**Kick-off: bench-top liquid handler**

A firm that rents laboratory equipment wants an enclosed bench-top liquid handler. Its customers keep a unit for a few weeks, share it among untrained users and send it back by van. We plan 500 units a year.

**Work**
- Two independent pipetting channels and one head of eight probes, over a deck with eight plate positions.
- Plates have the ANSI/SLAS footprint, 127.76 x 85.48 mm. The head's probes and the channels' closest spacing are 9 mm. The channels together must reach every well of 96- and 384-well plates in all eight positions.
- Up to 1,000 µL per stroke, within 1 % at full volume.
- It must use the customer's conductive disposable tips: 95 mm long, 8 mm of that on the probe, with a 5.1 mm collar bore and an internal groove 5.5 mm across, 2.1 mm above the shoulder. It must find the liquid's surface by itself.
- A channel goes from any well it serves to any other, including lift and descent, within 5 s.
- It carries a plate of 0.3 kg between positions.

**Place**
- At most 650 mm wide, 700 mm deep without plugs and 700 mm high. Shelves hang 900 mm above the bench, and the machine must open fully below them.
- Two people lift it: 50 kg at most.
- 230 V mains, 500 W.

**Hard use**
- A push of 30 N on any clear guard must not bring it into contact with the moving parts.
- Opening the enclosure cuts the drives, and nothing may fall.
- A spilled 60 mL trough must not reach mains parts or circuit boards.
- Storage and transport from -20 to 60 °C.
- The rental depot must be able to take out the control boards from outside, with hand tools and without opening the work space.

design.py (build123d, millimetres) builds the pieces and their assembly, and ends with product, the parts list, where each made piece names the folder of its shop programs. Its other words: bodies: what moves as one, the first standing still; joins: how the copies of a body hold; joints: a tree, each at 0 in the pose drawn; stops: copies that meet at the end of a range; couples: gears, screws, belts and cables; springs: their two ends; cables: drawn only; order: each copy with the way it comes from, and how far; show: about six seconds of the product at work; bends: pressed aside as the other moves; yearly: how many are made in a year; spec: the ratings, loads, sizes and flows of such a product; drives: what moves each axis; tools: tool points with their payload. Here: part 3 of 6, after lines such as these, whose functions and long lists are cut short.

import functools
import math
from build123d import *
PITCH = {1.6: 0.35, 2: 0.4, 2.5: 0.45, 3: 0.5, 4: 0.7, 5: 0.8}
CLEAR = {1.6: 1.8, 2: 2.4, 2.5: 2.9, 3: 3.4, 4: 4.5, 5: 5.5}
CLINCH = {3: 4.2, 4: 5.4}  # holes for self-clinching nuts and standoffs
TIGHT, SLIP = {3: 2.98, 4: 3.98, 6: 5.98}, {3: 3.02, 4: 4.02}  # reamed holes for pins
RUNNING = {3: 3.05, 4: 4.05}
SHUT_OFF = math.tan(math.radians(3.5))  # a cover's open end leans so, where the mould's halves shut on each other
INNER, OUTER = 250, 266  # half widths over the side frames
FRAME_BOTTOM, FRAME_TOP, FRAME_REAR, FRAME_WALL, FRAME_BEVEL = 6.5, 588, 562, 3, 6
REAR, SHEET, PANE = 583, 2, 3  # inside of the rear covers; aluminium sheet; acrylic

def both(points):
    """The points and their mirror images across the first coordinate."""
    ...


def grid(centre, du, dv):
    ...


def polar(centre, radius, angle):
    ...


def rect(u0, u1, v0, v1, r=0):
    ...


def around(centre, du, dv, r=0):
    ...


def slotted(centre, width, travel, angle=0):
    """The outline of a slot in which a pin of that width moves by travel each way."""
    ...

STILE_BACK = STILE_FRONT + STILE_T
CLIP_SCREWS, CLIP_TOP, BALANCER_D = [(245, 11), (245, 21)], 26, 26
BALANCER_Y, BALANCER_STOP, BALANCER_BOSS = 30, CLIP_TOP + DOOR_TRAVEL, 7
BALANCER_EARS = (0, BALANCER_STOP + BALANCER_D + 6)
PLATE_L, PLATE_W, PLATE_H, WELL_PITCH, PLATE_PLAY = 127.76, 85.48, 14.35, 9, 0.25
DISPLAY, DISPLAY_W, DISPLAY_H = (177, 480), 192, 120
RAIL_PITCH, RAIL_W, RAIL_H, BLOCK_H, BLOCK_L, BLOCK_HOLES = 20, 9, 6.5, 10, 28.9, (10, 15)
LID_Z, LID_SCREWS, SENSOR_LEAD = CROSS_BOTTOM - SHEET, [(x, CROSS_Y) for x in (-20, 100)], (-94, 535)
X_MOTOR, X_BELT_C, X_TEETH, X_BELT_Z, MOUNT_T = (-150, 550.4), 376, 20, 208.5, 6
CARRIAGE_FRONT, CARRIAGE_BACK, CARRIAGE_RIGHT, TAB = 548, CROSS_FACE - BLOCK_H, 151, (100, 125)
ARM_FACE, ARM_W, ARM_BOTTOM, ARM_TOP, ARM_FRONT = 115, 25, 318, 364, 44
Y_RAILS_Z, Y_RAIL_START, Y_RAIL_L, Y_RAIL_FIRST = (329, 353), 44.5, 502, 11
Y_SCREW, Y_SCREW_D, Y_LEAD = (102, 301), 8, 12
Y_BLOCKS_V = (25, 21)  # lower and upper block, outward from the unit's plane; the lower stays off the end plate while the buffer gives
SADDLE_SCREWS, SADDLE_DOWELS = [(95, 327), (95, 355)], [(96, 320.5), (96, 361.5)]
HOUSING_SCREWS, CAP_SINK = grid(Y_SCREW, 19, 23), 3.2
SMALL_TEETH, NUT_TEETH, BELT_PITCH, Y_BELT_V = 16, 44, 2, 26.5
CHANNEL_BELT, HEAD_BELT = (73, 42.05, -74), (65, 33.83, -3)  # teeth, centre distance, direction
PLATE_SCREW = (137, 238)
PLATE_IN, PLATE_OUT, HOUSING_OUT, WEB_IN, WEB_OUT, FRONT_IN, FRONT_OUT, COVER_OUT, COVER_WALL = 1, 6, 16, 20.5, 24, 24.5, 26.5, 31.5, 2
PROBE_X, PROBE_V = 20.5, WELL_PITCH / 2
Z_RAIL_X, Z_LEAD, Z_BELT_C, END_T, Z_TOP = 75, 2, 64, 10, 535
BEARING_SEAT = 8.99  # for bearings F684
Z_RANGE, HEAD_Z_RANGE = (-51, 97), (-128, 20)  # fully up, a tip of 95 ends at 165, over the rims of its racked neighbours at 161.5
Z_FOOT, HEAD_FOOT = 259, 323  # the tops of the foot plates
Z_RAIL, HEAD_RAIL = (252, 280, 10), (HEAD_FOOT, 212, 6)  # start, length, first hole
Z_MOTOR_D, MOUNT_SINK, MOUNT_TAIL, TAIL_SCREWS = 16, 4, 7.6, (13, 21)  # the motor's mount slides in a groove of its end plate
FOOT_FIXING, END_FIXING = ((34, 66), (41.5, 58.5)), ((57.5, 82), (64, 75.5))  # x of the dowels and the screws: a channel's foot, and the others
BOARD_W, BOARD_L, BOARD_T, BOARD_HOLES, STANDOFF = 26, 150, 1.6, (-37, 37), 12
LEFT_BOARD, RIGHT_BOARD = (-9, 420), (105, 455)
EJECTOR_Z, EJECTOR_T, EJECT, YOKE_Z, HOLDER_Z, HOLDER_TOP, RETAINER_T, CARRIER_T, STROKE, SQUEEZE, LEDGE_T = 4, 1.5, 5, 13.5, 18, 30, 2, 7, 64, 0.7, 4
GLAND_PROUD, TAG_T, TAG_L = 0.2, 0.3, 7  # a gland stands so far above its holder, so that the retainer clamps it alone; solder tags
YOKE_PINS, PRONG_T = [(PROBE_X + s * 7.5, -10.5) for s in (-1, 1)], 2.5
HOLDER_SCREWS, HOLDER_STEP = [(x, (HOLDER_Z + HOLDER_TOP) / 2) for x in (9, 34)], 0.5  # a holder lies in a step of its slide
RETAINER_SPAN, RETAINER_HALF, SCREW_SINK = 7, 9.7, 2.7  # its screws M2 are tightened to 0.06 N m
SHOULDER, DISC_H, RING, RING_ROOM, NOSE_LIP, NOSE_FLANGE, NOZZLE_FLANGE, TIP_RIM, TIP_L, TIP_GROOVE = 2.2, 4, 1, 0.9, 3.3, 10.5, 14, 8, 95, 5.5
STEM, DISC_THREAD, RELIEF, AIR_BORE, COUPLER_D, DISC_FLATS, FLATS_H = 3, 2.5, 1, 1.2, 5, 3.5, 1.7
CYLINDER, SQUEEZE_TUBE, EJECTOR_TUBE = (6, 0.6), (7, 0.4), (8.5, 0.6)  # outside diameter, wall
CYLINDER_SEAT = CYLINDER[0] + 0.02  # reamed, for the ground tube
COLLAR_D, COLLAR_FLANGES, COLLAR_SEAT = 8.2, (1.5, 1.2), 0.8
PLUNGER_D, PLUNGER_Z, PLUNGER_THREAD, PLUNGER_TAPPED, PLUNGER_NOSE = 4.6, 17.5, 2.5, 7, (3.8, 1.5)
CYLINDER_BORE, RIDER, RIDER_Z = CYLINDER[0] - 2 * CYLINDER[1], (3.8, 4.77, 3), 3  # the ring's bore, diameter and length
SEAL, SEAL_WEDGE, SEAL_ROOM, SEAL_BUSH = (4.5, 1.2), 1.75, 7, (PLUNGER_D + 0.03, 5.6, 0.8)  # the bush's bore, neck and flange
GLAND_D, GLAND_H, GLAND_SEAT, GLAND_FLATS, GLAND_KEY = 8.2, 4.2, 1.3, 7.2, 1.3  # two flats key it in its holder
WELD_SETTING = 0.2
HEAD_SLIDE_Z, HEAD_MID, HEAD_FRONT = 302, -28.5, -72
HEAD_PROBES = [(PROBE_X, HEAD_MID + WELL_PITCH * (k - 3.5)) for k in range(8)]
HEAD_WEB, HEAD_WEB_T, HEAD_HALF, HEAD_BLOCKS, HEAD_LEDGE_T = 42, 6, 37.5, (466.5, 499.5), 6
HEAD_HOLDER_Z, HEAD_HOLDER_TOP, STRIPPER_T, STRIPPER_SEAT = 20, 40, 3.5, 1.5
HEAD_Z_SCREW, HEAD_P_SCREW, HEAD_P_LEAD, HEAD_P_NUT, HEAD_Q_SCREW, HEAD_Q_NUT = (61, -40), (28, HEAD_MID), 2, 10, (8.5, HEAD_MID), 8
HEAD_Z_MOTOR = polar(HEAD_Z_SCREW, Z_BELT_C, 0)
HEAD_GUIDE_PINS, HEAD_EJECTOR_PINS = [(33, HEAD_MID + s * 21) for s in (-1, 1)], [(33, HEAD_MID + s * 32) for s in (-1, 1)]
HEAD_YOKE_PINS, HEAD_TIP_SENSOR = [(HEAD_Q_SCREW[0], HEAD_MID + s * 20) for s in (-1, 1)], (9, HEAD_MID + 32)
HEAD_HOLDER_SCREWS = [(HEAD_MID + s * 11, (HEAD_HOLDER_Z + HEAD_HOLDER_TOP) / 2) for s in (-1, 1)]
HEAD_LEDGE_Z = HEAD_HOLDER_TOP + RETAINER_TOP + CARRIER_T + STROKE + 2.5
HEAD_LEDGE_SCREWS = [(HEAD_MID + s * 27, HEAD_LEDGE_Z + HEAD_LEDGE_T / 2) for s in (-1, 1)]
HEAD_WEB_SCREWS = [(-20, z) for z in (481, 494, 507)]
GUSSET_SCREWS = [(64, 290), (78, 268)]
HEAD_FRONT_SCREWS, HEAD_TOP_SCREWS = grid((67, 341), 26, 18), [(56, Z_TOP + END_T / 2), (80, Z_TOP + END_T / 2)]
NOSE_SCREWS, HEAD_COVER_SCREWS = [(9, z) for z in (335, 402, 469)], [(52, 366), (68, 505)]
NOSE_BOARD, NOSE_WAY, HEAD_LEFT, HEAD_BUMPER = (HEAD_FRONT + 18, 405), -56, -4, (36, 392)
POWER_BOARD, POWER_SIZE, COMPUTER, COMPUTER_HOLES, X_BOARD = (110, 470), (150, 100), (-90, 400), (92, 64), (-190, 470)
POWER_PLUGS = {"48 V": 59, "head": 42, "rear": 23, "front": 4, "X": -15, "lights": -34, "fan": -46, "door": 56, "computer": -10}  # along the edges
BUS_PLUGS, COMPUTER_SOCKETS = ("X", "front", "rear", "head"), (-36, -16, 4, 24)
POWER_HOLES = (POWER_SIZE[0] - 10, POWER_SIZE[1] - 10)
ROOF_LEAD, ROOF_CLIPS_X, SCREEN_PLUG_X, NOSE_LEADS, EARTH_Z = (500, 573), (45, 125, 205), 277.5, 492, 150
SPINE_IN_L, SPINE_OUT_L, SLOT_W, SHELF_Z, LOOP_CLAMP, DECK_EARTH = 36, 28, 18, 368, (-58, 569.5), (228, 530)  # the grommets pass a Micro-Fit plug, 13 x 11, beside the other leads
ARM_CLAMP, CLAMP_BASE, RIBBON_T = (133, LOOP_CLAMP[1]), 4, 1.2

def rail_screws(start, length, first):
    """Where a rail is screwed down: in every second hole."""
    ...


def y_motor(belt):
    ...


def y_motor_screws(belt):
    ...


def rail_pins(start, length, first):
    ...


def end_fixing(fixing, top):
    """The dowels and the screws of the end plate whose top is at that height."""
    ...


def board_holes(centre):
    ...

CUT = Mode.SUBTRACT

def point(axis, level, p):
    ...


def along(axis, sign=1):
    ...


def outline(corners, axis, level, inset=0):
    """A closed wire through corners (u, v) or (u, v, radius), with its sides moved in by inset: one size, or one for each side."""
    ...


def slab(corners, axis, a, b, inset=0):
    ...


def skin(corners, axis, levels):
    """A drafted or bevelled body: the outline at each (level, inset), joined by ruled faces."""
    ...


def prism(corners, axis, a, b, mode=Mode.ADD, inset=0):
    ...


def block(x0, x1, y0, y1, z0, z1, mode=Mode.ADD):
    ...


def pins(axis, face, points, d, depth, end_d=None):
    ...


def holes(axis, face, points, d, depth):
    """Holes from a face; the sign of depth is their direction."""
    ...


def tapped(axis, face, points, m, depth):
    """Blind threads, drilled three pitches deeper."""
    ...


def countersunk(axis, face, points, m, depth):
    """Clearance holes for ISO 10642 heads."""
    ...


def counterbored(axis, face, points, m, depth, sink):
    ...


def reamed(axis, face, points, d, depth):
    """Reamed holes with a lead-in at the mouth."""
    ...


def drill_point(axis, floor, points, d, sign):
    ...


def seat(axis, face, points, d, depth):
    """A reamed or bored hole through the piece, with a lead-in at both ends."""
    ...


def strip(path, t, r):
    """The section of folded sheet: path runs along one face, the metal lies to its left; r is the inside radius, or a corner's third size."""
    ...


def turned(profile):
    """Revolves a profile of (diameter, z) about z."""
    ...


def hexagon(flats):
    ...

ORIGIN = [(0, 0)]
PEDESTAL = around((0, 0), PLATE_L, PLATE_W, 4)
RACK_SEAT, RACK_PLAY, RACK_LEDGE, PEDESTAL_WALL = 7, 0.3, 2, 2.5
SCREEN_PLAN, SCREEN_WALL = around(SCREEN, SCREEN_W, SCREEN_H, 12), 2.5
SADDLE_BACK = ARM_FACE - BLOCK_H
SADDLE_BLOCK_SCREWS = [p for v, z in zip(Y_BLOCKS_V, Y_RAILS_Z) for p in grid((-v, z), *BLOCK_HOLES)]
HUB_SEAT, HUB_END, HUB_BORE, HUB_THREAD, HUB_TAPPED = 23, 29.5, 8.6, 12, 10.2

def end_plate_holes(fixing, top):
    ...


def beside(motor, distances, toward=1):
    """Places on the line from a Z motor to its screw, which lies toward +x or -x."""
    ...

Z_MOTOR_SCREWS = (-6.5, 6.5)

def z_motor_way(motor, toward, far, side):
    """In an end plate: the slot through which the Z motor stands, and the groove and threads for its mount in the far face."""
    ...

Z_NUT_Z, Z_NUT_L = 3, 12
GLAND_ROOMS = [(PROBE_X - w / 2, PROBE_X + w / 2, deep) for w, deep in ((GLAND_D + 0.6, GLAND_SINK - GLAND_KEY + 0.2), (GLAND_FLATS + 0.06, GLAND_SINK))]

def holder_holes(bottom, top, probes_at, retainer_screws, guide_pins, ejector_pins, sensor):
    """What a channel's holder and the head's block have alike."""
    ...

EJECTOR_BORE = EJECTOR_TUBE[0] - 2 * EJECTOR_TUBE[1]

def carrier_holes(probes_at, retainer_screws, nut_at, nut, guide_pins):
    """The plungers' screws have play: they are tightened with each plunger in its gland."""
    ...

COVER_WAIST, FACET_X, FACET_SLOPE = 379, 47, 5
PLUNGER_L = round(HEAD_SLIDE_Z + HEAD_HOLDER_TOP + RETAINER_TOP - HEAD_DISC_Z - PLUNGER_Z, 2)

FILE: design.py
def make_squeeze_nose():
    low, spigot = DISC_H + RING_ROOM, SQUEEZE_TUBE[0] - 2 * SQUEEZE_TUBE[1] - 0.04
    with BuildPart() as nose:
        turned([(STEM + 0.1, low), (NOSE_LIP, low), (COUPLER_D, low + (COUPLER_D - NOSE_LIP) / 2), (COUPLER_D, NOSE_FLANGE - 1), (SQUEEZE_TUBE[0], NOSE_FLANGE - 1),
                (SQUEEZE_TUBE[0], NOSE_FLANGE), (spigot, NOSE_FLANGE), (spigot, NOSE_FLANGE + 1.3), (spigot - 0.4, NOSE_FLANGE + 1.5), (STEM + 0.1, NOSE_FLANGE + 1.5)])
    return nose.part


COLLAR_BORE, GLAND_LAND = CYLINDER[0] + 0.05, PLUNGER_D + 0.3


def make_squeeze_collar():
    """Tops a channel's squeeze tube, and floats between the yoke's prongs."""
    low, tube = COLLAR_FLANGES[0], SQUEEZE_TUBE[0]
    neck = low + PRONG_T + 0.1
    top = neck + COLLAR_FLANGES[1]
    with BuildPart() as collar:
        turned([(tube + 0.05, 0), (COLLAR_D, 0), (COLLAR_D, low), (tube, low), (tube, neck), (COLLAR_D, neck), (COLLAR_D, top), (COLLAR_BORE, top), (COLLAR_BORE, COLLAR_SEAT), (tube + 0.05, COLLAR_SEAT)])
    return collar.part


def gland_section():
    apex, floor = GLAND_H - SEAL_BUSH[2] - SEAL_WEDGE, GLAND_SEAT + WELD_SETTING
    cone = [(d, round(apex + (d - PLUNGER_D) / 2, 2)) for d in (SEAL_ROOM, GLAND_LAND)]
    return [(CYLINDER_SEAT, 0), (GLAND_D, 0), (GLAND_D, GLAND_H), (SEAL_ROOM + 0.2, GLAND_H), (SEAL_ROOM, GLAND_H - 0.2), *cone, (GLAND_LAND, floor), (CYLINDER_SEAT, floor)]


def make_seal_gland():
    """Tops a cylinder. With it and the nozzle, a probe is a cartridge that lifts out of its holder."""
    with BuildPart() as gland:
        turned(gland_section())
        for side in (-1, 1):
            block(side * GLAND_FLATS / 2, side * GLAND_D, -GLAND_D, GLAND_D, 0, GLAND_KEY, CUT)
    return gland.part


def make_seal_bush():
    """Shuts the seal's room and guides the plunger; the O-ring presses it up against the retainer."""
    (bore, neck, flange), d = SEAL_BUSH, SEAL_ROOM - 0.03
    top = flange + RETAINER_T - 0.1
    with BuildPart() as bush:
        turned([(bore, 0), (d, 0), (d, flange), (neck, flange), (neck, top - 0.2), (neck - 0.4, top), (bore, top)])
    return bush.part


def plunger_section(d):
    """The outline at the diameter d, with the nose and the guide ring's groove."""
    (point_d, taper), (root, _, wide) = PLUNGER_NOSE, RIDER
    cone = round(taper * (d - point_d) / (PLUNGER_D - point_d), 3)
    return [(0, 0), (point_d, 0), (d, cone), (d, RIDER_Z), (root, RIDER_Z), (root, RIDER_Z + wide), (d, RIDER_Z + wide), (d, PLUNGER_L), (0, PLUNGER_L)]

def make_piston_rod():
    length = PLUNGER_L
    with BuildPart() as plunger:
        turned(plunger_section(PLUNGER_D))
        tapped("z", length, ORIGIN, PLUNGER_THREAD, -PLUNGER_TAPPED)
        pitch = PITCH[PLUNGER_THREAD]
        drill_point("z", length - PLUNGER_TAPPED - 3 * pitch, ORIGIN, PLUNGER_THREAD - pitch, -1)
    return plunger.part


def make_rod(d, length):
    with BuildPart() as rod:
        pins("z", 0, ORIGIN, d, length)
    return rod.part


# ======================================================================================================== Head

HEAD_FRAME_FRONT = HEAD_FRONT + SHEET
HEAD_WEB_BACK = HEAD_WEB + HEAD_WEB_T
HEAD_SLIDE_BOTTOM, HEAD_SLIDE_TOP = HEAD_FOOT - HEAD_Z_RANGE[0], Z_TOP - HEAD_Z_RANGE[1]
HEAD_BLOCK_SCREWS = [p for z in HEAD_BLOCKS for p in grid((Z_RAIL_X, z), *BLOCK_HOLES[::-1])]
HEAD_NUT_Z = HEAD_SLIDE_BOTTOM + 26
HEAD_Q_MOTOR_SCREWS = [(HEAD_Q_SCREW[0], HEAD_MID + s * 6.5) for s in (-1, 1)]
HEAD_RETAINERS = [(PROBE_X, HEAD_MID + 2 * WELL_PITCH * (k - 1.5)) for k in range(4)]
HEAD_RETAINER_SCREWS = [(x + s * RETAINER_SPAN, y) for s in (-1, 1) for x, y in HEAD_RETAINERS]


def make_head_foot():
    low = HEAD_FOOT - END_T
    with BuildPart() as foot:
        block(50, 85, HEAD_FRAME_FRONT, -PLATE_OUT, low, HEAD_FOOT)
        block(50, 85, HEAD_FRAME_FRONT, HEAD_FRAME_FRONT + 8, low, 355)
        seat("z", low, [HEAD_Z_SCREW], BEARING_SEAT, END_T)
        holes("y", HEAD_FRAME_FRONT, HEAD_FRONT_SCREWS, 3, 8)
        end_plate_holes(END_FIXING, HEAD_FOOT)
    return foot.part


def make_head_top_plate():
    top = Z_TOP + END_T
    with BuildPart() as plate:
        prism([(50, -PLATE_OUT), (50, HEAD_FRAME_FRONT), (88, HEAD_FRAME_FRONT), (100, -52, 8), (137, -52, 5), (137, -28, 5), (100, -28, 8), (88, -PLATE_OUT)], "z", Z_TOP, top)
        seat("z", Z_TOP, [HEAD_Z_SCREW], BEARING_SEAT, END_T)
        z_motor_way(HEAD_Z_MOTOR, -1, top, -1)
        end_plate_holes(END_FIXING, top)
        tapped("y", HEAD_FRAME_FRONT, HEAD_TOP_SCREWS, 3, 7)
    return plate.part


def make_head_gusset():
    with BuildPart() as gusset:
        prism([(55, HEAD_FOOT - END_T), (55, 279, 3), (85, 243, 1), (85, HEAD_FOOT - END_T)], "y", -PLATE_OUT - SHEET, -PLATE_OUT)
        holes("y", -PLATE_OUT, GUSSET_SCREWS, CLEAR[3], -SHEET)
    return gusset.part


def make_head_front_plate():
    top = Z_TOP + END_T + 9
    with BuildPart() as plate:
        prism(strip([(HEAD_LEFT, 9), (HEAD_LEFT, HEAD_FRONT), (88, HEAD_FRONT)], SHEET, SHEET), "z", HEAD_FOOT - END_T, top)
        prism(rect(24, 48, 300, 324, 2), "y", HEAD_FRONT, HEAD_FRAME_FRONT, CUT)
        prism(rect(22, 28, 334, 358, 1), "y", HEAD_FRONT, HEAD_FRAME_FRONT, CUT)
        prism(rect(66, 82, 339.5, 342.5, 1.5), "y", HEAD_FRONT, HEAD_FRAME_FRONT, CUT)
        holes("y", HEAD_FRONT, HEAD_FRONT_SCREWS + HEAD_TOP_SCREWS, CLEAR[3], SHEET)
        holes("y", HEAD_FRONT, NOSE_SCREWS + HEAD_COVER_SCREWS, CLINCH[3], SHEET)
        holes("x", HEAD_LEFT, board_holes(NOSE_BOARD), CLINCH[3], SHEET)
        prism(around((NOSE_WAY, NOSE_LEADS - 2), 18, 16, 5), "x", HEAD_LEFT, HEAD_LEFT + SHEET, CUT)  # leads
    return plate.part


def make_head_slide():
    back = -PLATE_OUT - BLOCK_H
    with BuildPart() as slide:
        block(HEAD_WEB_BACK, Z_RAIL_X + 11.5, back - 8, back, HEAD_SLIDE_BOTTOM, HEAD_SLIDE_TOP)
        block(HEAD_WEB_BACK, HEAD_Z_SCREW[0] + 8, HEAD_Z_SCREW[1] - 8, back - 8, HEAD_NUT_Z, HEAD_NUT_Z + Z_NUT_L)
        holes("z", HEAD_NUT_Z, [HEAD_Z_SCREW], 10, Z_NUT_L)  # M10 x 1
        counterbored("y", back - 8, HEAD_BLOCK_SCREWS, 3, 8, 4.5)
        tapped("x", HEAD_WEB_BACK, HEAD_WEB_SCREWS, 3, 8)
    return slide.part


def on_head_slide(points):
    return [(u, HEAD_SLIDE_Z + z) for u, z in points]


def make_head_web():
    front, back = HEAD_MID - HEAD_HALF, HEAD_MID + HEAD_HALF
    low, knee = HEAD_SLIDE_Z + HEAD_HOLDER_Z - 3, HEAD_SLIDE_Z + HEAD_LEDGE_Z + 14
    with BuildPart() as web:
        prism([(front, low, 2), (back, low, 2), (back, knee, 5), (-10, knee + 40, 10), (-10, HEAD_SLIDE_TOP - 2, 2), (-36, HEAD_SLIDE_TOP - 2, 2), (-36, knee + 40, 10), (front, knee, 5)], "x", HEAD_WEB, HEAD_WEB_BACK)
        prism(around((HEAD_MID, HEAD_SLIDE_Z + 77), 46, 52, 8), "x", HEAD_WEB, HEAD_WEB_BACK, CUT)
        block(HEAD_WEB, HEAD_WEB + HOLDER_STEP, front, back, low, HEAD_SLIDE_Z + HEAD_HOLDER_TOP, CUT)
        countersunk("x", HEAD_WEB, HEAD_WEB_SCREWS, 3, HEAD_WEB_T)
        countersunk("x", HEAD_WEB_BACK, on_head_slide(HEAD_HOLDER_SCREWS + HEAD_LEDGE_SCREWS), 3, -HEAD_WEB_T)
    return web.part


def head_plan(x0, x1, r=2):
    return rect(x0, x1, HEAD_MID - HEAD_HALF, HEAD_MID + HEAD_HALF, r)


def make_cylinder_block():
    """Insulates the probes, and holds them parallel in seats that are reamed in one set-up."""
    low, top, back = HEAD_HOLDER_Z, HEAD_HOLDER_TOP, HEAD_WEB + HOLDER_STEP
    with BuildPart() as holder:
        prism(head_plan(0, back, 0), "z", low, top)
        for x0, x1, deep in GLAND_ROOMS:
            prism(head_plan(x0, x1, 0), "z", top - deep, top, CUT)
        holder_holes(low, top, HEAD_PROBES, HEAD_RETAINER_SCREWS, HEAD_GUIDE_PINS, HEAD_EJECTOR_PINS, HEAD_TIP_SENSOR)
        holes("z", top, [HEAD_Q_SCREW], CLEAR[4], low - top)
        holes("z", top, [HEAD_Q_SCREW], 7.1, -1.5)
        counterbored("z", low, HEAD_Q_MOTOR_SCREWS, 2, top - low, top - low - 5)
        seat("z", low, HEAD_YOKE_PINS, RUNNING[4], top - low)
        tapped("x", back, HEAD_HOLDER_SCREWS, 3, -8)
    return holder.part


def make_head_seal_retainer():
    """Its two screws stand between two glands, so it rocks and clamps both alike. The narrow lug clears the squeeze motor."""
    half, lug = WELL_PITCH - 0.2, 2.1
    rear = [(RETAINER_HALF, 3, 2), (4.5, half, 2), (-3.9, half, 2), (-3.9, lug, 1), (-RETAINER_SPAN - lug, lug, lug)]
    with BuildPart() as retainer:
        prism(rear + [(x, -y, r) for x, y, r in rear[::-1]], "z", 0, RETAINER_T)
        holes("z", 0, [(0, s * PROBE_V) for s in (-1, 1)], SEAL_BUSH[1] + 0.2, RETAINER_T)
        holes("z", 0, both([(RETAINER_SPAN, 0)]), 2.2, RETAINER_T)
    return retainer.part


SQUEEZE_PLATE_T = HEAD_HOLDER_Z - YOKE_Z


def make_squeeze_plate():
    """Its polymer nut has no backlash, and keeps the motor off the electrode."""
    t = SQUEEZE_PLATE_T
    with BuildPart() as plate:
        prism([(2, HEAD_MID - 24, 4), (14.5, HEAD_MID - 24, 5), *head_plan(14.5, 26.5), (14.5, HEAD_MID + 24, 5), (2, HEAD_MID + 24, 4)], "z", 0, t)
        holes("z", 0, HEAD_PROBES, SQUEEZE_TUBE[0] + 0.05, t)
        holes("z", 0, [HEAD_Q_SCREW], HEAD_Q_NUT, t)  # a pitch of 1
        reamed("z", t, HEAD_YOKE_PINS, TIGHT[4], -t)
    return plate.part


def make_stripper_plate():
    """Each ejector tube has a seat in it; the ear is for the tip sensor."""
    back = HEAD_MID + HEAD_HALF
    with BuildPart() as plate:
        prism([*head_plan(14.5, 38)[:3], (5.5, back, 2), (5.5, back - 10, 2), (14.5, back - 10, 5)], "z", 0, STRIPPER_T)
        holes("z", 0, HEAD_PROBES, EJECTOR_BORE, STRIPPER_T)
        holes("z", 0, HEAD_PROBES, EJECTOR_TUBE[0] + 0.05, STRIPPER_SEAT)
        holes("z", 0, HEAD_EJECTOR_PINS, 4.2, STRIPPER_T)
    return plate.part


def make_piston_bar():
    with BuildPart() as bar:
        prism(head_plan(17, HEAD_WEB - 1), "z", 0, CARRIER_T)
        carrier_holes(HEAD_PROBES, HEAD_RETAINER_SCREWS, HEAD_P_SCREW, HEAD_P_NUT, HEAD_GUIDE_PINS)
    return bar.part


def make_head_ledge():
    with BuildPart() as ledge:
        block(13, HEAD_WEB, HEAD_MID - 31, HEAD_MID + 31, HEAD_LEDGE_Z, HEAD_LEDGE_Z + HEAD_LEDGE_T)
        holes("z", HEAD_LEDGE_Z, [HEAD_P_SCREW], 22.1, HEAD_LEDGE_T)  # NEMA 11
        holes("z", HEAD_LEDGE_Z, grid(HEAD_P_SCREW, 23, 23), CLEAR[2.5], HEAD_LEDGE_T)
        tapped("x", HEAD_WEB, HEAD_LEDGE_SCREWS, 3, -7)
    return ledge.part


HEAD_FACE = HEAD_FRONT - COVER_WALL
NOSE_PLAN, NOSE_DEPTH, NOSE_SLOT, NOSE_SEAM = [(-34, 305, 4), (-34, 493, 5), (15, 518), (15, 305)], 35, around((-21, 396), 16, 93, 7), 484


def nose_body(wall):
    """The nose's outside, or with a wall the room in it, with the finger recess in its face."""
    face = HEAD_FACE + wall
    body = skin(NOSE_PLAN, "y", [(HEAD_FACE + NOSE_DEPTH, wall), (face + 2.5 - 0.6 * wall, wall + 0.6), (face, 3.1 + 0.4 * wall)])
    return body - skin(NOSE_SLOT, "y", [(face, -0.6 * wall), (face + 2.5, 1.5 - 0.6 * wall)])


def nose_side():
    left, front, back = HEAD_LEFT - 0.2, HEAD_FACE - 1, HEAD_FACE + 40
    return slab([(left, front), (left - (back - front) * SHUT_OFF, back), (30, back), (30, front)], "z", 300, 560)


def make_head_nose():
    with BuildPart() as nose:
        add(nose_body(0))
        add(nose_body(COVER_WALL), mode=CUT)
        add(nose_side(), mode=CUT)
        prism(rect(HEAD_LEFT - 0.4, 20, HEAD_FOOT - END_T, 554, 1), "y", HEAD_FACE, HEAD_FRONT)
        prism(around((0, NOSE_SEAM), 80, 0.8), "y", HEAD_FACE, HEAD_FACE + 0.3, CUT)
        holes("y", HEAD_FACE, NOSE_SCREWS, CLEAR[3], COVER_WALL)
    return nose.part


def head_cover_body(wall):
    face = HEAD_FACE + wall
    return skin(rect(0, 152, 340, 561.5, 4), "y", [(-PLATE_IN, wall), (face + 2 - 0.6 * wall, wall + 1.4), (face, 3.4 + 0.4 * wall)])


def head_cover_ends():
    front, left = HEAD_FACE - 1, 20.4
    return [slab([(left, front), (left - front * SHUT_OFF, 0), (-5, 0), (-5, front)], "z", 330, 570),
            slab([(front, COVER_WAIST), (0, COVER_WAIST - front * SHUT_OFF), (0, 330), (front, 330)], "x", -5, 160)]


def make_head_cover():
    with BuildPart() as cover:
        add(head_cover_body(0))
        add(head_cover_body(COVER_WALL), mode=CUT)
        add(head_cover_ends(), mode=CUT)
        prism(rect(20.6, 91, 359, COVER_WAIST + 5, 2), "y", HEAD_FACE, HEAD_FRONT)
        holes("y", HEAD_FACE, HEAD_COVER_SCREWS, CLEAR[3], COVER_WALL)
        holes("y", HEAD_FACE, HEAD_TOP_SCREWS, 6.5, COVER_WALL)
    return cover.part


# ======================================================================================================== Circuit boards

PEG_SPAN, PEG_SET_BACK = 4.7, 4.7  # the pegs of a Micro-Fit 3.0 socket with 2 x 4 contacts


def make_axis_board():
    with BuildPart() as board:
        prism(around((0, 0), BOARD_W, BOARD_L), "z", 0, BOARD_T)
        holes("z", 0, board_holes((0, 0)), 3.2, BOARD_T)
        holes("z", 0, grid((0, 0), PEG_SPAN, BOARD_L - 2 * PEG_SET_BACK), 3, BOARD_T)
    return board.part


def make_power_board():
    with BuildPart() as board:
        prism(around((0, 0), *POWER_SIZE), "z", 0, BOARD_T)
        holes("z", 0, grid((0, 0), *POWER_HOLES), 3.2, BOARD_T)
        holes("z", 0, [(POWER_PLUGS[plug] + s * PEG_SPAN / 2, POWER_SIZE[1] / 2 - PEG_SET_BACK) for plug in BUS_PLUGS for s in (-1, 1)], 3, BOARD_T)
    return board.part


# ======================================================================================================== Bought parts


def make_screw(kind, d, length):
    with BuildPart() as screw:
        shank = [(0, -length), (0.77 * d, -length), (d, 0.12 * d - length)]
        if kind == "ISO4762":
            head = {1.6: 3, 2: 3.8, 2.5: 4.5, 3: 5.5, 4: 7, 5: 8.5}[d]
            top, profile = d, [(d, 0), (head, 0), (head, 0.9 * d), (head - 0.2 * d, d)]
        elif kind == "ISO7380":
            top, profile = 0.55 * d, [(d, 0), (1.9 * d, 0), (1.9 * d, 0.08 * d), (1.55 * d, 0.34 * d), (0.9 * d, 0.55 * d)]
        elif kind == "ISO10642":
            top, profile = 0, [(d, -0.62 * d), (2.24 * d, 0)]
        elif kind == "ISO4026":
            top, profile = 0, [(d, 0)]
        else:
            shank = [(0, -length), (0.2 * d, -length), (d, 0.8 * d - length)]
            top, profile = 0.83 * d, [(d, 0), (1.9 * d, 0), (1.9 * d, 0.48 * d), (1.25 * d, 0.83 * d)]
        turned(shank + profile + [(0, top)])
        prism(hexagon((0.8 if kind == "ISO4762" else 0.55) * d), "z", top - 0.42 * d, top, CUT)
    return screw.part


def make_nut(m, flats, height):
    with BuildPart() as nut:
        prism(hexagon(flats), "z", 0, height)
        holes("z", 0, ORIGIN, m, height)
    return nut.part


def make_ring_terminal():
    with BuildPart() as terminal:
        pins("z", 0, ORIGIN, 8, 0.75)
        block(0, 7.5, -1.4, 1.4, 0, 0.75)
        pins("x", 7, [(0, 1.65)], 4.3, 10)
        holes("z", 0, ORIGIN, 4.3, 0.75)
    return terminal.part


def make_standoff(length):
    with BuildPart() as standoff:
        prism(hexagon(5.5), "z", 0, length)
        pins("z", 0, ORIGIN, 3, -3)
        holes("z", length, ORIGIN, 3, -7)
    return standoff.part


def make_clinch_nut(m, d, height):
    return make_round([(m, -0.9), (CLINCH[m], -0.9), (CLINCH[m], 0), (d, 0), (d, height), (m, height)])


def make_round(profile):
    with BuildPart() as part:
        turned(profile)
    return part.part


def make_ring(bore, d, length):
    return make_round([(bore, 0), (d, 0), (d, length), (bore, length)])


def make_dowel(d, length):
    return make_round([(0, 0), (0.8 * d, 0), (d, 0.1 * d), (d, length - 0.1 * d), (0.8 * d, length), (0, length)])


def make_rivet(d, grip):
    head = [(1.75 * d, 0), (1.4 * d, 0.35 * d), (0.7 * d, 0.55 * d), (0, 0.6 * d)]
    return make_round([(w, -grip - z) for w, z in head[::-1]] + [(d, -grip), (d, 0)] + head)


def make_o_ring(bore, cord):
    with BuildPart() as ring:
        Torus((bore + cord) / 2, cord / 2)
    return ring.part


def make_spread_o_ring():
    """The coupler's ring at its own volume, wedged between the disc at z = 0, the nose's cone and the tip's groove."""
    outer = TIP_GROOVE / 2
    side = outer - NOSE_LIP / 2 + RING_ROOM - SQUEEZE
    gland = Face(outline([(outer - side, 0), (outer, 0), (outer, side)], "y", 0))
    with BuildPart() as ring:
        revolve(gland.fillet_2d(0.25, gland.vertices()), Axis.Z)
    return ring.part


def rail_section(play):
    right = [(4.5 + play, -play), (4.5 + play, 2.9), (3.7 + play, 3.8), (3.7 + play, 4.4), (4.5 + play, 5.2), (4.5 + play, RAIL_H + play)]
    return right + [(-y, z) for y, z in right[::-1]]


def make_rail(length, first):
    spots = [(x, 0) for x in range(first, length - 4, RAIL_PITCH)]
    with BuildPart() as rail:
        prism(rail_section(0), "x", 0, length)
        holes("z", RAIL_H, spots, 3.5, -RAIL_H)
        holes("z", RAIL_H, spots, 6, -3.5)
    return rail.part


BLOCK_STEEL = 18.9


def make_block():
    with BuildPart() as carriage:
        block(-BLOCK_STEEL / 2, BLOCK_STEEL / 2, -10, 10, 2, BLOCK_H)
        block(-BLOCK_L / 2, BLOCK_L / 2, -9.7, 9.7, 2, BLOCK_H - 0.4)
        prism(rail_section(0.1), "x", -BLOCK_L, BLOCK_L, CUT)
        holes("z", BLOCK_H, grid((0, 0), *BLOCK_HOLES), 3, -3)
    return carriage.part


def pitch_radius(teeth):
    return teeth * BELT_PITCH / (2 * math.pi)


def make_pulley(teeth, bore, flange, hub, width, open_end=False):
    """A GT2 pulley: the hub from z = 0, then flange, teeth and flange. A belt slips onto one with an open end."""
    r, low = pitch_radius(teeth) - 0.254, hub + 0.8
    lands = [polar((0, 0), r - drop, (k + share) * 360 / teeth) for k in range(teeth) for share, drop in ((-0.32, 0), (-0.2, 0.75), (0.2, 0.75), (0.32, 0))]
    with BuildPart() as pulley:
        prism(lands, "z", low, low + width + 0.8)
        pins("z", hub, ORIGIN, flange, 0.8)
        if not open_end:
            pins("z", low + width, ORIGIN, flange, 0.8)
        if hub:
            pins("z", 0, ORIGIN, bore + 1.4, 0.5)
            pins("z", 0.5, ORIGIN, flange, hub - 0.5)
            holes("x", 0, [(0, 0.3 + hub / 2)], 3, flange)
        holes("z", 0, ORIGIN, bore, low + width + 0.8)
    return pulley.part


def make_belt(teeth, first, second, centres, width):
    """A GT2 belt round pulleys of first and second teeth, at the origin and at x = centres."""
    r1, r2 = pitch_radius(first), pitch_radius(second)
    a = math.asin((r1 - r2) / centres)
    run, wrap = centres * math.cos(a), r2 * (math.pi - 2 * a)
    loop = 2 * run + wrap + r1 * (math.pi + 2 * a)

    def spot(s, h):
        if s < run:
            return (r1 + h) * math.sin(a) + s * math.cos(a), (r1 + h) * math.cos(a) - s * math.sin(a)
        if s < run + wrap:
            return polar((centres, 0), r2 + h, math.degrees(math.pi / 2 - a - (s - run) / r2))
        if s < 2 * run + wrap:
            s -= run + wrap
            return centres + (r2 + h) * math.sin(a) - s * math.cos(a), -(r2 + h) * math.cos(a) - s * math.sin(a)
        return polar((0, 0), r1 + h, math.degrees(a - math.pi / 2 - (s - 2 * run - wrap) / r1))

    back = [Vector(*spot(s, 0.376)) for s in (0, run, run + wrap / 2, run + wrap, 2 * run + wrap, (loop + 2 * run + wrap) / 2)]
    outside = Wire([Edge.make_line(*back[:2]), Edge.make_three_point_arc(*back[1:4]), Edge.make_line(*back[3:5]), Edge.make_three_point_arc(*back[4:], back[0])])
    inside = Wire.make_polygon([spot((k + share) * loop / teeth, h) for k in range(teeth) for share, h in ((0.22, -0.25), (0.5, -0.9), (0.78, -0.25))])
    with BuildPart() as belt:
        extrude(Face(outside, [inside]), amount=width / 2, both=True)
    return belt.part


def make_motor(section, length, pilot, shaft, screws, m, deep):
    """A motor's case behind z = 0, with its pilot (diameter, height) and tapped holes; section is a diameter or an outline."""
    with BuildPart() as case:
        if isinstance(section, list):
            prism(section, "z", -length, 0)
        else:
            pins("z", 0, ORIGIN, section, -length)
        pins("z", 0, ORIGIN, *pilot)
        holes("z", pilot[1], ORIGIN, shaft + 0.06, -pilot[1] - 10)
        holes("z", 0, screws, m, -deep)
    return case.part


def make_shaft(d, length, flat=0):
    with BuildPart() as shaft:
        pins("z", -10, ORIGIN, d, length + 10)
        if flat:
            block(d / 2 - 0.5, d, -d, d, length - flat, length, CUT)
    return shaft.part


def nema(side, corner):
    h = side / 2
    return [(s * u, s * v) for s in (1, -1) for u, v in ((h, corner - h), (h, h - corner), (h - corner, h), (corner - h, h))]


MOTORS = {  # section, length, pilot, shaft, screws, thread, thread depth
    "X motor": (nema(42.3, 4.5), 62, (22, 2), 5, grid((0, 0), 31, 31), 3, 4.5),
    "Y motor": (32, 14.5, (12, 1.5), 4, [polar((0, 0), 11, turn) for turn in (0, 120, 240)], 3, 4),
    "Z motor": (Z_MOTOR_D, 62, (7, 1), 4, beside((0, 0), Z_MOTOR_SCREWS), 2, 4),
    "Piston motor": (nema(20, 1), 33, (15, 1.5), 3.5, grid((0, 0), 15.4, 15.4), 2, 3),
    "Head piston motor": (nema(27.8, 1.5), 52, (22, 2), 5, grid((0, 0), 23, 23), 2.5, 4.5),
    "Squeeze motor": (around((0, 0), 12, 10, 1), 37, (4, 0.7), 3, both([(4.5, 0)]), 1.6, 2.5),
    "Head squeeze motor": (16, 48, (7, 1), 4, [(0, -6.5), (0, 6.5)], 2, 4),
}
NUT_FLANGE, NUT_FINGERS = 1.5, 2.7
Q_SCREW_L, HEAD_Q_SCREW_L = HOLDER_TOP - YOKE_Z + 0.5, HEAD_HOLDER_TOP - YOKE_Z + NUT_FLANGE + NUT_FINGERS + 1


def make_y_screw():
    length = CARRIAGE_FRONT - ARM_FRONT
    return make_round([(0, 12), (4, 12), (4, 0), (Y_SCREW_D, 0), (Y_SCREW_D, length), (4, length), (4, length - 12), (0, length - 12)])


def z_screw_length(foot):
    return Z_TOP - foot - 2.5


def make_z_screw(foot):
    """From the shoulder at the fixed bearings, z = 0; the driven journal lies below."""
    end = z_screw_length(foot)
    with BuildPart() as screw:
        turned([(0, -24), (3.4, -24), (4, -23.7), (4, 0), (5.4, 0), (5.4, 0.5), (6, 0.5), (6, end - 0.5), (5.4, end - 0.5), (5.4, end), (4, end), (4, end + 5.7), (3.4, end + 6), (0, end + 6)])
        block(1.5, 3, -3, 3, -24, -12.5, CUT)
    return screw.part


def make_circlip():
    with BuildPart() as clip:
        pins("z", 0, ORIGIN, 15, 1)
        holes("z", 0, ORIGIN, 11.5, 1)
        block(0, 10, -0.8, 0.8, 0, 1, CUT)
    return clip.part


def make_balancer():
    """The channel with the spring's case on top: x = 0 is its back, z runs up the door."""
    lipped = [(0, 6.2), (8.5, 6.2), (8.5, 3.7), (7.5, 3.7), (7.5, 5.2), (1, 5.2)]
    low, high = BALANCER_EARS
    with BuildPart() as channel:
        prism(lipped + [(x, -y) for x, y in lipped[::-1]], "z", low + 4.5, BALANCER_STOP + 4)
        pins("x", 0, [(0, BALANCER_STOP + BALANCER_D / 2)], BALANCER_D, 12)
        for z0, z1 in ((low - 4.5, low + 5.5), (high - 9, high + 4.5)):
            block(BALANCER_BOSS, BALANCER_BOSS + 3, -6.2, 6.2, z0, z1)
        holes("x", BALANCER_BOSS, [(0, z) for z in BALANCER_EARS], 4, 3)
    return channel.part


def make_balancer_shoe():
    """Runs in the channel and reaches over to the door; z = 0 lies midway between its screws."""
    reach, front = OUTER - FRAME_WALL - CLIP_SCREWS[0][0], STILE_BACK - BALANCER_Y
    with BuildPart() as shoe:
        block(1.1, 7.4, -5.1, 5.1, -9, 9)
        block(7.4, 9.4, -3.5, 3.5, -9, 9)
        prism([(reach + 4, front), (9.4, front), (9.4, 4.5), (11.6, 4.5), (11.6, front + 2), (reach + 4, front + 2)], "z", -10, 10)
        holes("y", front, [(reach, -5), (reach, 5)], CLEAR[3], 2)
    return shoe.part


def make_box(size, spots=(), d=3, depth=0, face=0):
    """A bought unit in a plain case that stands on z = 0, with holes along z."""
    with BuildPart() as case:
        prism(around((0, 0), size[0], size[1], min(size) / 10), "z", 0, size[2])
        if spots:
            holes("z", face, spots, d, depth)
    return case.part


def make_supply():
    with BuildPart() as supply:
        block(-112.5, 112.5, -62, 62, 0, 41)
        block(95.5, 113, -63, 63, 18, 42, CUT)
        block(98, 110, -44, 44, 18, 30)  # screw terminals, under their cover
        holes("z", 41, [(20, 0)], 58, -2)  # fan
        holes("z", 0, grid((0, 0), 150, 50), 4, 5)
    return supply.part


def make_fan():
    with BuildPart() as fan:
        prism(around((0, 0), 60, 60, 4), "z", 0, 25)
        holes("z", 0, ORIGIN, 57, 25)
        pins("z", 0, ORIGIN, 26, 24)
        for k in range(7):
            prism([polar((0, 0), r, k * 360 / 7 + turn) for r, turn in ((12, 0), (29, 12), (29, 16), (12, 10))], "z", 2, 22)
        holes("z", 0, grid((0, 0), 50, 50), 4.3, 25)
    return fan.part


def make_panel_socket(cut, depth, mouths):
    """A socket that is screwed behind a panel at z = 0, with its face in the cut-out."""
    with BuildPart() as socket:
        prism(around((0, 0), 48, cut[1] + 3, 3), "z", -5, 0)
        prism(around((0, 0), cut[0] - 0.5, cut[1] - 0.5, 2), "z", -depth, SHEET + 0.5)
        holes("z", 0, [(-20, 0), (20, 0)], 3, -5)
        for mouth in mouths:
            prism(mouth, "z", -12, 3, CUT)
    return socket.part


def make_usb_socket():
    with BuildPart() as socket:
        prism(around((0, 0), 23, 32, 2), "z", 0, OUTER - INNER - FRAME_WALL - 0.2)
        holes("z", 0, [(0, -11), (0, 11)], 3, 6)
        for u in (-4.5, 4.5):
            prism(around((u, 0), 5.1, 12.5), "z", 4, 13, CUT)  # USB-A
    return socket.part


def make_door_switch():
    with BuildPart() as switch:
        prism([(-9, 0), (23, 0), (23, 3), (3, 3), (3, 21, 6), (-9, 21, 6)], "x", -5, 5)
        holes("z", 0, [(0, 8), (0, 18)], CLEAR[3], 3)
    return switch.part


def make_grommet(length, grip):
    slot, lip = around((0, 0), length, SLOT_W, SLOT_W / 2), 1.5
    with BuildPart() as grommet:
        prism(slot, "z", 0, grip)
        prism(slot, "z", -lip, 0, inset=-lip)
        prism(slot, "z", grip, grip + lip, inset=-0.7)
        prism(slot, "z", -lip, grip + lip, CUT, lip)
    return grommet.part


CLAMP_HALF, RIBBON_PITCH, CLIP_RISE = 7.5, RIBBON_T + 0.1, 3.2


def make_cable_clamp():
    """Grips three flat cables, one on the other."""
    top = CLAMP_BASE + 3 * RIBBON_PITCH
    with BuildPart() as clamp:
        prism(rect(-CLAMP_HALF, CLAMP_HALF, 0, top + 1.5, 0.8), "x", -5, 5)
        block(-5, 5, -5, 5, CLAMP_BASE, top, CUT)
        holes("z", 0, ORIGIN, 3, CLAMP_BASE - 0.4)
    return clamp.part


def make_cable_clip():
    with BuildPart() as clip:
        block(-7, 7, -7, 7, 0, 1)
        prism(rect(-3.4, 3.4, 0, 2 * CLIP_RISE, 0.8), "x", -3, 3)
        holes("x", -7, [(0, CLIP_RISE)], 4.2, 14)
    return clip.part


def make_solder_tag(d, bore):
    with BuildPart() as tag:
        pins("z", 0, ORIGIN, d, TAG_T)
        block(-0.8, 0.8, -TAG_L, 0, 0, TAG_T)
        holes("z", 0, ORIGIN, bore, TAG_T)
    return tag.part


def make_sprung_nut(bore, m, length):
    """An anti-backlash nut: beyond its flange, a garter spring presses three fingers into both flanks of the thread."""
    flange, d = length + NUT_FLANGE, bore + 2.4
    top = flange + NUT_FINGERS
    with BuildPart() as nut:
        turned([(bore, 0), (m, 0), (m, length), (m + 2, length), (m + 2, flange), (d, flange), (d, top), (bore, top)])
        for turn in (0, 120, 240):
            prism([c[:2] for c in slotted(polar((0, 0), d / 2, turn), 0.5, d / 3, turn)], "z", flange, top, CUT)
        with Locations((0, 0, top - 1)):
            Torus(d / 2 + 0.3, 0.6)
    return nut.part


def make_slit_ring(bore, d, length):
    with BuildPart() as ring:
        add(make_ring(bore, d, length))
        block(0, d, -0.4, 0.4, 0, length, CUT)
    return ring.part


def make_display():
    with BuildPart() as display:
        prism(around((0, 0), 208, 134, 2), "z", -7, 0)
        prism(around((0, 0), DISPLAY_W - 2.4, DISPLAY_H - 2.4, 1), "z", 0, SCREEN_WALL - 0.4)
    return display.part


def make_camera():
    with BuildPart() as camera:
        prism(around((0, 0), 36, 36, 2), "z", 0, BOARD_T)
        holes("z", 0, grid((0, 0), 28, 28), 3.2, BOARD_T)
        turned([(0, 0), (16, 0), (16, -6), (14, -6), (14, -14), (9, -14), (0, -13)])
    return camera.part


def make_computer():
    with BuildPart() as computer:
        prism(around((0, 0), 100, 72, 3), "z", 0, BOARD_T)
        holes("z", 0, grid((0, 0), *COMPUTER_HOLES), 3.2, BOARD_T)
        block(-25, 20, -22, 12, BOARD_T, 6)
        for x in range(-25, 20, 6):  # heat sink
            block(x, x + 2, -22, 12, 6, 18)
        for x in COMPUTER_SOCKETS:  # network, USB and display sockets
            block(x, x + 15, 19, 37, BOARD_T, 15)
        block(-30, 30, -34, -28, BOARD_T, 9)  # header for power, CAN, the door's lines and the button
    return computer.part


def make_microplate():
    with BuildPart() as plate:
        prism(around((0, 0), PLATE_L, PLATE_W, 3), "z", 0, 2.4)
        prism(around((0, 0), PLATE_L - 4, PLATE_W - 4, 2), "z", 2.4, PLATE_H)
        holes("z", PLATE_H, [(WELL_PITCH * (i - 5.5), WELL_PITCH * (j - 3.5)) for i in range(12) for j in range(8)], 6.8, -10.9)
    return plate.part


def make_trough():
    with BuildPart() as trough:
        for wall, mode in ((0, Mode.ADD), (1, CUT)):
            prism(around((0, 0), 21.5, 88, 3), "z", wall, 48, mode, wall)
            add(skin(around((0, 0), 17, 76, 2.5), "z", [(wall, wall), (-19 + wall, 0.6 + wall)]), mode=mode)
        for side in (-1, 1):
            block(side * 8.5, side * 10, -1.2, 1.2, 1, 42)
    return trough.part


def make_tip_rack():
    u, v, corner = PLATE_L / 2, PLATE_W / 2, 5
    plan = [(s * x, s * y) for s in (1, -1) for x, y in ((u, corner - v), (u, v - corner), (u - corner, v), (corner - u, v))]
    with BuildPart() as rack:
        add(skin(plan, "z", [(-RACK_SEAT, 0), (11, 2)]))
        prism(PEDESTAL, "z", -RACK_SEAT, 11, CUT, 8)
    return rack.part

def make_tip():
    """In the coupler's heights: collar, groove 0.2 deep at 2.1 above the shoulder, ribs and cone."""
    bore, groove, end = COUPLER_D + 0.1, SHOULDER + 2.1, TIP_RIM - TIP_L
    with BuildPart() as tip:
        turned([(bore + 0.6, TIP_RIM), (8.2, TIP_RIM), (8.2, -1), (7.4, -1), (6, end + 23), (1.2, end), (0.7, end), (5, end + 23), (6, -4), (4.1, -1), (4.1, SHOULDER), (bore, SHOULDER),
                (bore, groove - 0.6), (TIP_GROOVE, groove - 0.3), (TIP_GROOVE, groove + 0.3), (bore, groove + 0.6), (bore, TIP_RIM - 0.6)])
        for turn in range(0, 360, 60):
            prism([c[:2] for c in slotted(polar((0, 0), 3.65, turn), 0.8, 0, turn)], "z", -3.5, -1)
    return tip.part


IDLER_SLEEVE = 21


def make_idler_wheel():
    low = X_BELT_Z - LID_Z - 4.3
    with BuildPart() as wheel:
        add(make_pulley(X_TEETH, 7.1, 16, 0, 7).moved(Pos(0, 0, low)))
    return wheel.part


def make_shoulder_screw(top):
    with BuildPart() as screw:
        turned([(0, -6), (3, -6), (3, 0), (4, 0), (4, top), (7, top), (7, top + 3), (0, top + 3)])
        prism(hexagon(2.5), "z", top + 1, top + 3, CUT)
    return screw.part


# Wire, outside diameter, active coils, free and fitted length. The head's two springs push eight tips off
CHANNEL_SPRING = (0.45, 5.5, 6, 16.5, HOLDER_Z - TAG_T - EJECTOR_Z - EJECTOR_T - EJECT)
HEAD_SPRING = (0.55, 6, 6, 18, HEAD_HOLDER_Z - EJECTOR_Z - STRIPPER_T)


def make_ejector_spring(spring):
    wire, d, *_, fitted = spring
    return make_ring(d - 2 * wire, d, fitted)


# ======================================================================================================== Assembly

RIGHT, LEFT, BACK, FRONT, UP, DOWN = (1, 0, 0), (-1, 0, 0), (0, 1, 0), (0, -1, 0), (0, 0, 1), (0, 0, -1)
HOME = Plane.XY
# Screws on the moving links, set screws and the lead screws' threaded nuts go in with thread locker.
# With its motor slid in, a Y or Z belt is hung on the motor's pulley and slipped onto the open end of the other; the order calls that "wound"
PLACES, BODIES, JOINS, JOINTS, COUPLES, STOPS, DRIVES, SPRINGS, BENDS, TOOLS = {}, {"frame": []}, [], [], [], [], [], [], [], []
SCREW_NAMES = {"ISO4762": "Cap screw", "ISO7380": "Button screw", "ISO10642": "Countersunk screw", "ISO4026": "Set screw", "TAPPING": "Tapping screw"}
SCREWS = {}


def at(origin, z=UP, x=None):
    return Plane(Vector(origin), x_dir=x or (BACK if z[0] else RIGHT), z_dir=z)


def on(axis, level, points, sign=1, x=None):
    """Places on a face, with their z along the axis."""
    return [at(point(axis, level, p), tuple(along(axis, sign)), x) for p in points]


class Bench:
    """A sub-assembly that is built aside: its copies, and the steps in which they go on. flip = -1 builds it mirrored in y."""

    def __init__(self, name, body="frame", base=Location(), flip=1):
        self.name, self.body, self.base, self.flip, self.steps = name, body, base, flip, []

    def aside(self, name, body=None, rise=0):
        return Bench(f"{self.name}: {name}", body or self.body, self.base * Pos(0, 0, rise), self.flip)

    def mirror(self, v):
        v = Vector(v)
        return Vector(v.X, self.flip * v.Y, v.Z)

    def spot(self, v):
        return [round(c, 3) for c in (self.base * Pos(self.mirror(v))).position]

    def way(self, v):
        return [round(b - a, 3) for a, b in zip(self.spot((0, 0, 0)), self.spot(v))]

    def place(self, piece, places, body=None):
        names = []
        for p in places if isinstance(places, list) else [places]:
            local = p if isinstance(p, Location) else Location(Plane(self.mirror(p.origin), self.mirror(p.x_dir), self.mirror(p.z_dir)))
            PLACES.setdefault(piece, []).append(self.base * local)
            names.append(f"{piece}-{len(PLACES[piece])}")
        BODIES.setdefault(body or self.body, []).extend(names)
        return names

    def step(self, names, way, travel=650, **more):
        self.steps.append({"put": names, **({"from": self.way(way), "travel": travel} if way else {}), **more})

    def put(self, piece, places=HOME, way=None, body=None, join=None, **more):
        """Adds copies in one step; join is (copy, kind). Gives the copy's name, or a list of names for a list of places."""
        names = self.place(piece, places, body)
        self.step(names, way, **more)
        if join:
            JOINS.extend([name, other, join[1]] for name, other in zip(names, join[0] if isinstance(join[0], list) else [join[0]] * len(names)))
        return names if isinstance(places, list) else names[0]

    def unit(self, fixed, moving, place, way, body):
        """A bought unit of a fixed and a moving part."""
        names = self.place(fixed, place) + self.place(moving, place, body)
        self.step(names, way)
        return names

    def screws(self, standard, axis, face, points, side, body=None):
        """Screws whose heads bear on a face, on that side of it."""
        kind, size = standard.split()
        piece = f"{SCREW_NAMES[kind]} {size}"
        SCREWS[piece] = standard
        return self.put(piece, on(axis, face, points, side), along(axis, side), body, travel=45)

    def dowels(self, size, axis, face, points, sign, holder, way):
        """Dowels that run from a level along the axis, and are pressed into holder."""
        self.put(f"Dowel {size}", on(axis, face, points, sign), way, join=(holder, "press"), travel=30)

    def clinch(self, piece, sheet, axis, face, points, side):
        """Self-clinching parts that are pressed into a sheet at this face, from that side of it. A standoff goes through and stands on the other side."""
        self.put(piece, on(axis, face, points, -side if "standoff" in piece else side), along(axis, side), join=(sheet, "press"), travel=20)

    def take(self, other, way, travel=650):
        self.steps.append({"group": other.name, "steps": other.steps})
        self.step(["@" + other.name], way, travel)


def slide_joint(name, on_body, moves, spot, axis, span, ends=(), **more):
    JOINTS.append({"name": name, "type": "slide", "on": on_body, "moves": moves, "at": spot, "axis": axis, "range": list(span), **more})
    STOPS.extend({"joint": name, "at": end, "between": pair} for end, pair in zip(span, ends) if pair)


def hinge(name, on_body, spot, axis):
    JOINTS.append({"name": name, "type": "hinge", "on": on_body, "moves": name, "at": spot, "axis": axis})


def lead_screw(turning, slide, lead, between):
    COUPLES.append({"follows": turning, "drive": slide, "ratio": -360 / lead, "between": between, "unit": True})


def drive(joint, motor, rated, peak, speed):
    DRIVES.append({"joint": joint, "by": motor, "rated": rated, "peak": peak, "speed": speed})


def pulley_on_shaft(bench, place, body, piece="Small pulley"):
    """A 16-tooth pulley with its set screw on the shaft's flat."""
    pulley = bench.put(piece, place, place.z_dir, body, travel=30)
    SCREWS["Set screw M3x5"] = "ISO4026 M3x5"
    bench.put("Set screw M3x5", at(place.from_local_coords((6.5, 0, 2.65)), tuple(place.x_dir), tuple(place.z_dir)), place.x_dir, body, travel=8)
    return pulley


def bearing(bench, kind, place, way, body, housing):
    outer, inner = bench.unit(f"{kind} outer ring", f"{kind} inner ring", place, way, body)
    JOINS.append([outer, housing, "press"])
    return inner


def cable_clamp(bench, spot, under):
    bench.put("Cable clamp", at((*spot, under + SHEET)), UP, travel=20)
    bench.screws("ISO7380 M3x5", "z", under, [spot], -1)


def axis_board(bench, axis, face, centre, side, sheet=None):
    """An axis board on two standoffs, with its parts toward the plate that carries it. In a sheet they are clinched. The rear channel's stand on their heads."""
    if sheet:
        bench.clinch("Clinch standoff M3x14", sheet, axis, face - side * SHEET, board_holes(centre), -side)
    else:
        bench.put("Standoff M3x12", on(axis, face, board_holes(centre), side), along(axis, side), travel=20)
    top = face + side * (STANDOFF + BOARD_T)
    normal = along(axis, -side)
    board = bench.put("Axis board", at(point(axis, top, centre), tuple(normal), tuple(Vector(UP).cross(normal))), along(axis, side), travel=30)
    bench.screws("ISO7380 M3x6", axis, top, board_holes(centre), side)
    return board


# -------------------------------------------------------------------------------------------------------- Pipetting units


def y_carriage(unit, name, head):
    """The Z plate with its saddle, Z rail, turning nut, Y motor and board: alike for the channels and the head."""
    front, belt = unit.flip > 0, HEAD_BELT if head else CHANNEL_BELT
    nut_body, rotor = f"{name} nut", f"{name} Y rotor"

    def flat(inner, thick):  # a flat piece serves the rear channel as it is
        return at((0, -inner - thick if front else -inner, 0))

    plate = unit.put("Head Z plate" if head else "Z plate" if front else "Rear Z plate")
    rail = HEAD_RAIL if head else Z_RAIL
    unit.dowels("3x6", "y", -PLATE_IN, rail_pins(*rail), -1, plate, FRONT)
    unit.dowels("3x10", "y", -PLATE_IN, SADDLE_DOWELS, -1, plate, BACK)
    unit.put("Head Z rail" if head else "Z rail", at((Z_RAIL_X, -PLATE_OUT, rail[0]), FRONT, UP), FRONT, travel=30)
    unit.screws("ISO4762 M3x8", "y", -PLATE_OUT - 3, [(Z_RAIL_X, z) for z in rail_screws(*rail)], -1)

    over = Location() if front else Location((0, 0, sum(Y_RAILS_Z)), (180, 0, 0))
    saddle = Bench(f"{name} saddle", unit.body, unit.base * over)
    saddle.put("Saddle")
    blocks = saddle.put("Y block", [at((ARM_FACE, -v, z), LEFT) for v, z in zip(Y_BLOCKS_V, Y_RAILS_Z)], RIGHT, travel=30)
    saddle.screws("ISO10642 M3x6", "x", SADDLE_BACK - 4, SADDLE_BLOCK_SCREWS, -1)
    unit.take(saddle, FRONT, 60)
    unit.screws("ISO10642 M3x10", "y", -PLATE_IN, SADDLE_SCREWS, 1)

    housing = unit.aside("nut housing")
    bore = housing.put("Nut housing", flat(PLATE_OUT, HOUSING_OUT - PLATE_OUT))
    rings = [bearing(housing, "Bearing 6801", place, FRONT, nut_body, bore) for v in (PLATE_OUT, PLATE_OUT + 5) for place in on("y", -v, [Y_SCREW], -1)]
    unit.take(housing, FRONT, 40)
    unit.screws("ISO4762 M3x6", "y", -PLATE_IN - CAP_SINK, HOUSING_SCREWS, 1)
    mount = unit.aside("Y motor")
    mount.put("Head motor plate" if head else "Motor plate", flat(HOUSING_OUT, SHEET))
    heading = tuple(point("y", 0, polar((0, 0), 1, belt[2])))
    motor = mount.unit("Y motor", "Y motor shaft", at(point("y", -HOUSING_OUT, y_motor(belt)), FRONT, heading), BACK, rotor)
    mount.screws("ISO7380 M3x5", "y", -HOUSING_OUT - SHEET, y_motor_screws(belt), -1)
    mount.screws("ISO7380 M4x8", "y", -HOUSING_OUT - SHEET, [PLATE_SCREW], -1)
    mount.put("Nut M4", on("y", -HOUSING_OUT, [PLATE_SCREW]), BACK, travel=20)
    small = pulley_on_shaft(mount, at(point("y", -HOUSING_OUT - SHEET - 0.5, y_motor(belt)), FRONT, heading), rotor)
    unit.take(mount, FRONT, 60)
    unit.screws("ISO7380 M3x6", "y", -HOUSING_OUT - SHEET, HOUSING_SCREWS, -1)

    turning = unit.aside("turning nut", nut_body)
    axis = on("y", 0, [Y_SCREW], -1)[0]
    hub = turning.put("Nut hub", axis)
    large = turning.put("Nut pulley", axis.offset(HUB_SEAT), FRONT, join=(hub, "press"), travel=20)
    nut = turning.put("Y nut", axis.offset(HUB_END), FRONT, travel=20)
    unit.take(turning, FRONT, 50)
    JOINS.extend([ring, hub, "press"] for ring in rings)
    unit.put("Circlip", axis.offset(PLATE_OUT - 1), None, nut_body, in_place="opened")
    band = unit.put("Head Y belt" if head else "Y belt", at(point("y", -Y_BELT_V, Y_SCREW), FRONT, heading), in_place="wound")
    axis_board(unit, "y", -PLATE_OUT, RIGHT_BOARD, -1)

    hinge(nut_body, unit.body, unit.spot(point("y", -11, Y_SCREW)), BACK)
    hinge(rotor, unit.body, unit.spot(point("y", -11, y_motor(belt))), BACK)
    lead_screw(nut_body, f"{name} Y", Y_LEAD, [nut, "Y screw-1"])
    COUPLES.append({"follows": rotor, "drive": nut_body, "between": [small, large], "belt": band})
    drive(f"{name} Y", motor, 25, 50, 300)  # 30 mNm x 2.75 on a lead of 12, 60 % efficient; the peak at 2 A
    return plate, blocks, nut


def fix_end_plate(unit, z_plate, fixing, top):
    dowels, screws = end_fixing(fixing, top)
    unit.dowels("3x10", "y", -PLATE_IN, dowels, -1, z_plate, BACK)
    unit.screws("ISO4762 M3x8", "y", -PLATE_IN - CAP_SINK, screws, 1)


def z_drive(bench, name, plate, face, side, screw_at, motor_at, screw_piece):
    """Gearmotor, fixed bearings, screw, pulleys and belt on an end plate. The screw leaves its face toward side."""
    turning, rotor = f"{name} Z screw", f"{name} Z rotor"
    inward, far = along("z", side), face - side * END_T
    floor, toward = far + side * MOUNT_SINK, math.copysign(1, screw_at[0] - motor_at[0])
    mount, place = bench.aside("Z motor"), on("z", floor, [motor_at], -side, (toward, 0, 0))[0]
    mount.put("Z motor mount", place)
    motor = mount.unit("Z motor", "Z motor shaft", place, inward, rotor)
    mount.screws("ISO4762 M2x5", "z", floor - side * SHEET, beside(motor_at, Z_MOTOR_SCREWS), -side)
    driving = pulley_on_shaft(mount, on("z", far - side, [motor_at], -side, (toward, 0, 0))[0], rotor)
    bench.take(mount, -inward, 80)
    bench.screws("ISO7380 M3x8", "z", floor - side * SHEET, beside(motor_at, TAIL_SCREWS, toward), -side)
    # The first bearing is pressed onto the screw aside, by its inner ring, and into the plate by its flange.
    # The second is pressed on by both rings at once, with the plate and the screw's other end on the anvil
    spindle = bench.aside("Z screw")
    screw = spindle.put(screw_piece, on("z", face + side, [screw_at], side)[0], body=turning)
    rings = [bearing(spindle, "Bearing F684", on("z", face, [screw_at], side)[0], -inward, turning, plate)]
    bench.take(spindle, inward, 40)
    rings.append(bearing(bench, "Bearing F684", on("z", far, [screw_at], -side)[0], -inward, turning, plate))
    JOINS.extend([ring, screw, "press"] for ring in rings)
    driven = pulley_on_shaft(bench, on("z", far - side, [screw_at], -side)[0], turning, "Open pulley")
    heading = (point("z", 0, motor_at) - point("z", 0, screw_at)).normalized()
    band = bench.put("Z belt", at(point("z", far - side * 9, screw_at), UP, tuple(heading)), in_place="wound")
    hinge(turning, bench.body, bench.spot(point("z", face, screw_at)), UP)
    hinge(rotor, bench.body, bench.spot(point("z", face, motor_at)), UP)
    COUPLES.append({"follows": rotor, "drive": turning, "between": [driving, driven], "belt": band})
    drive(f"{name} Z", motor, 50, 100, 125)  # 40 mNm on a lead of 2, 40 % efficient; the peak at 2 A; the screw locks itself
    return screw
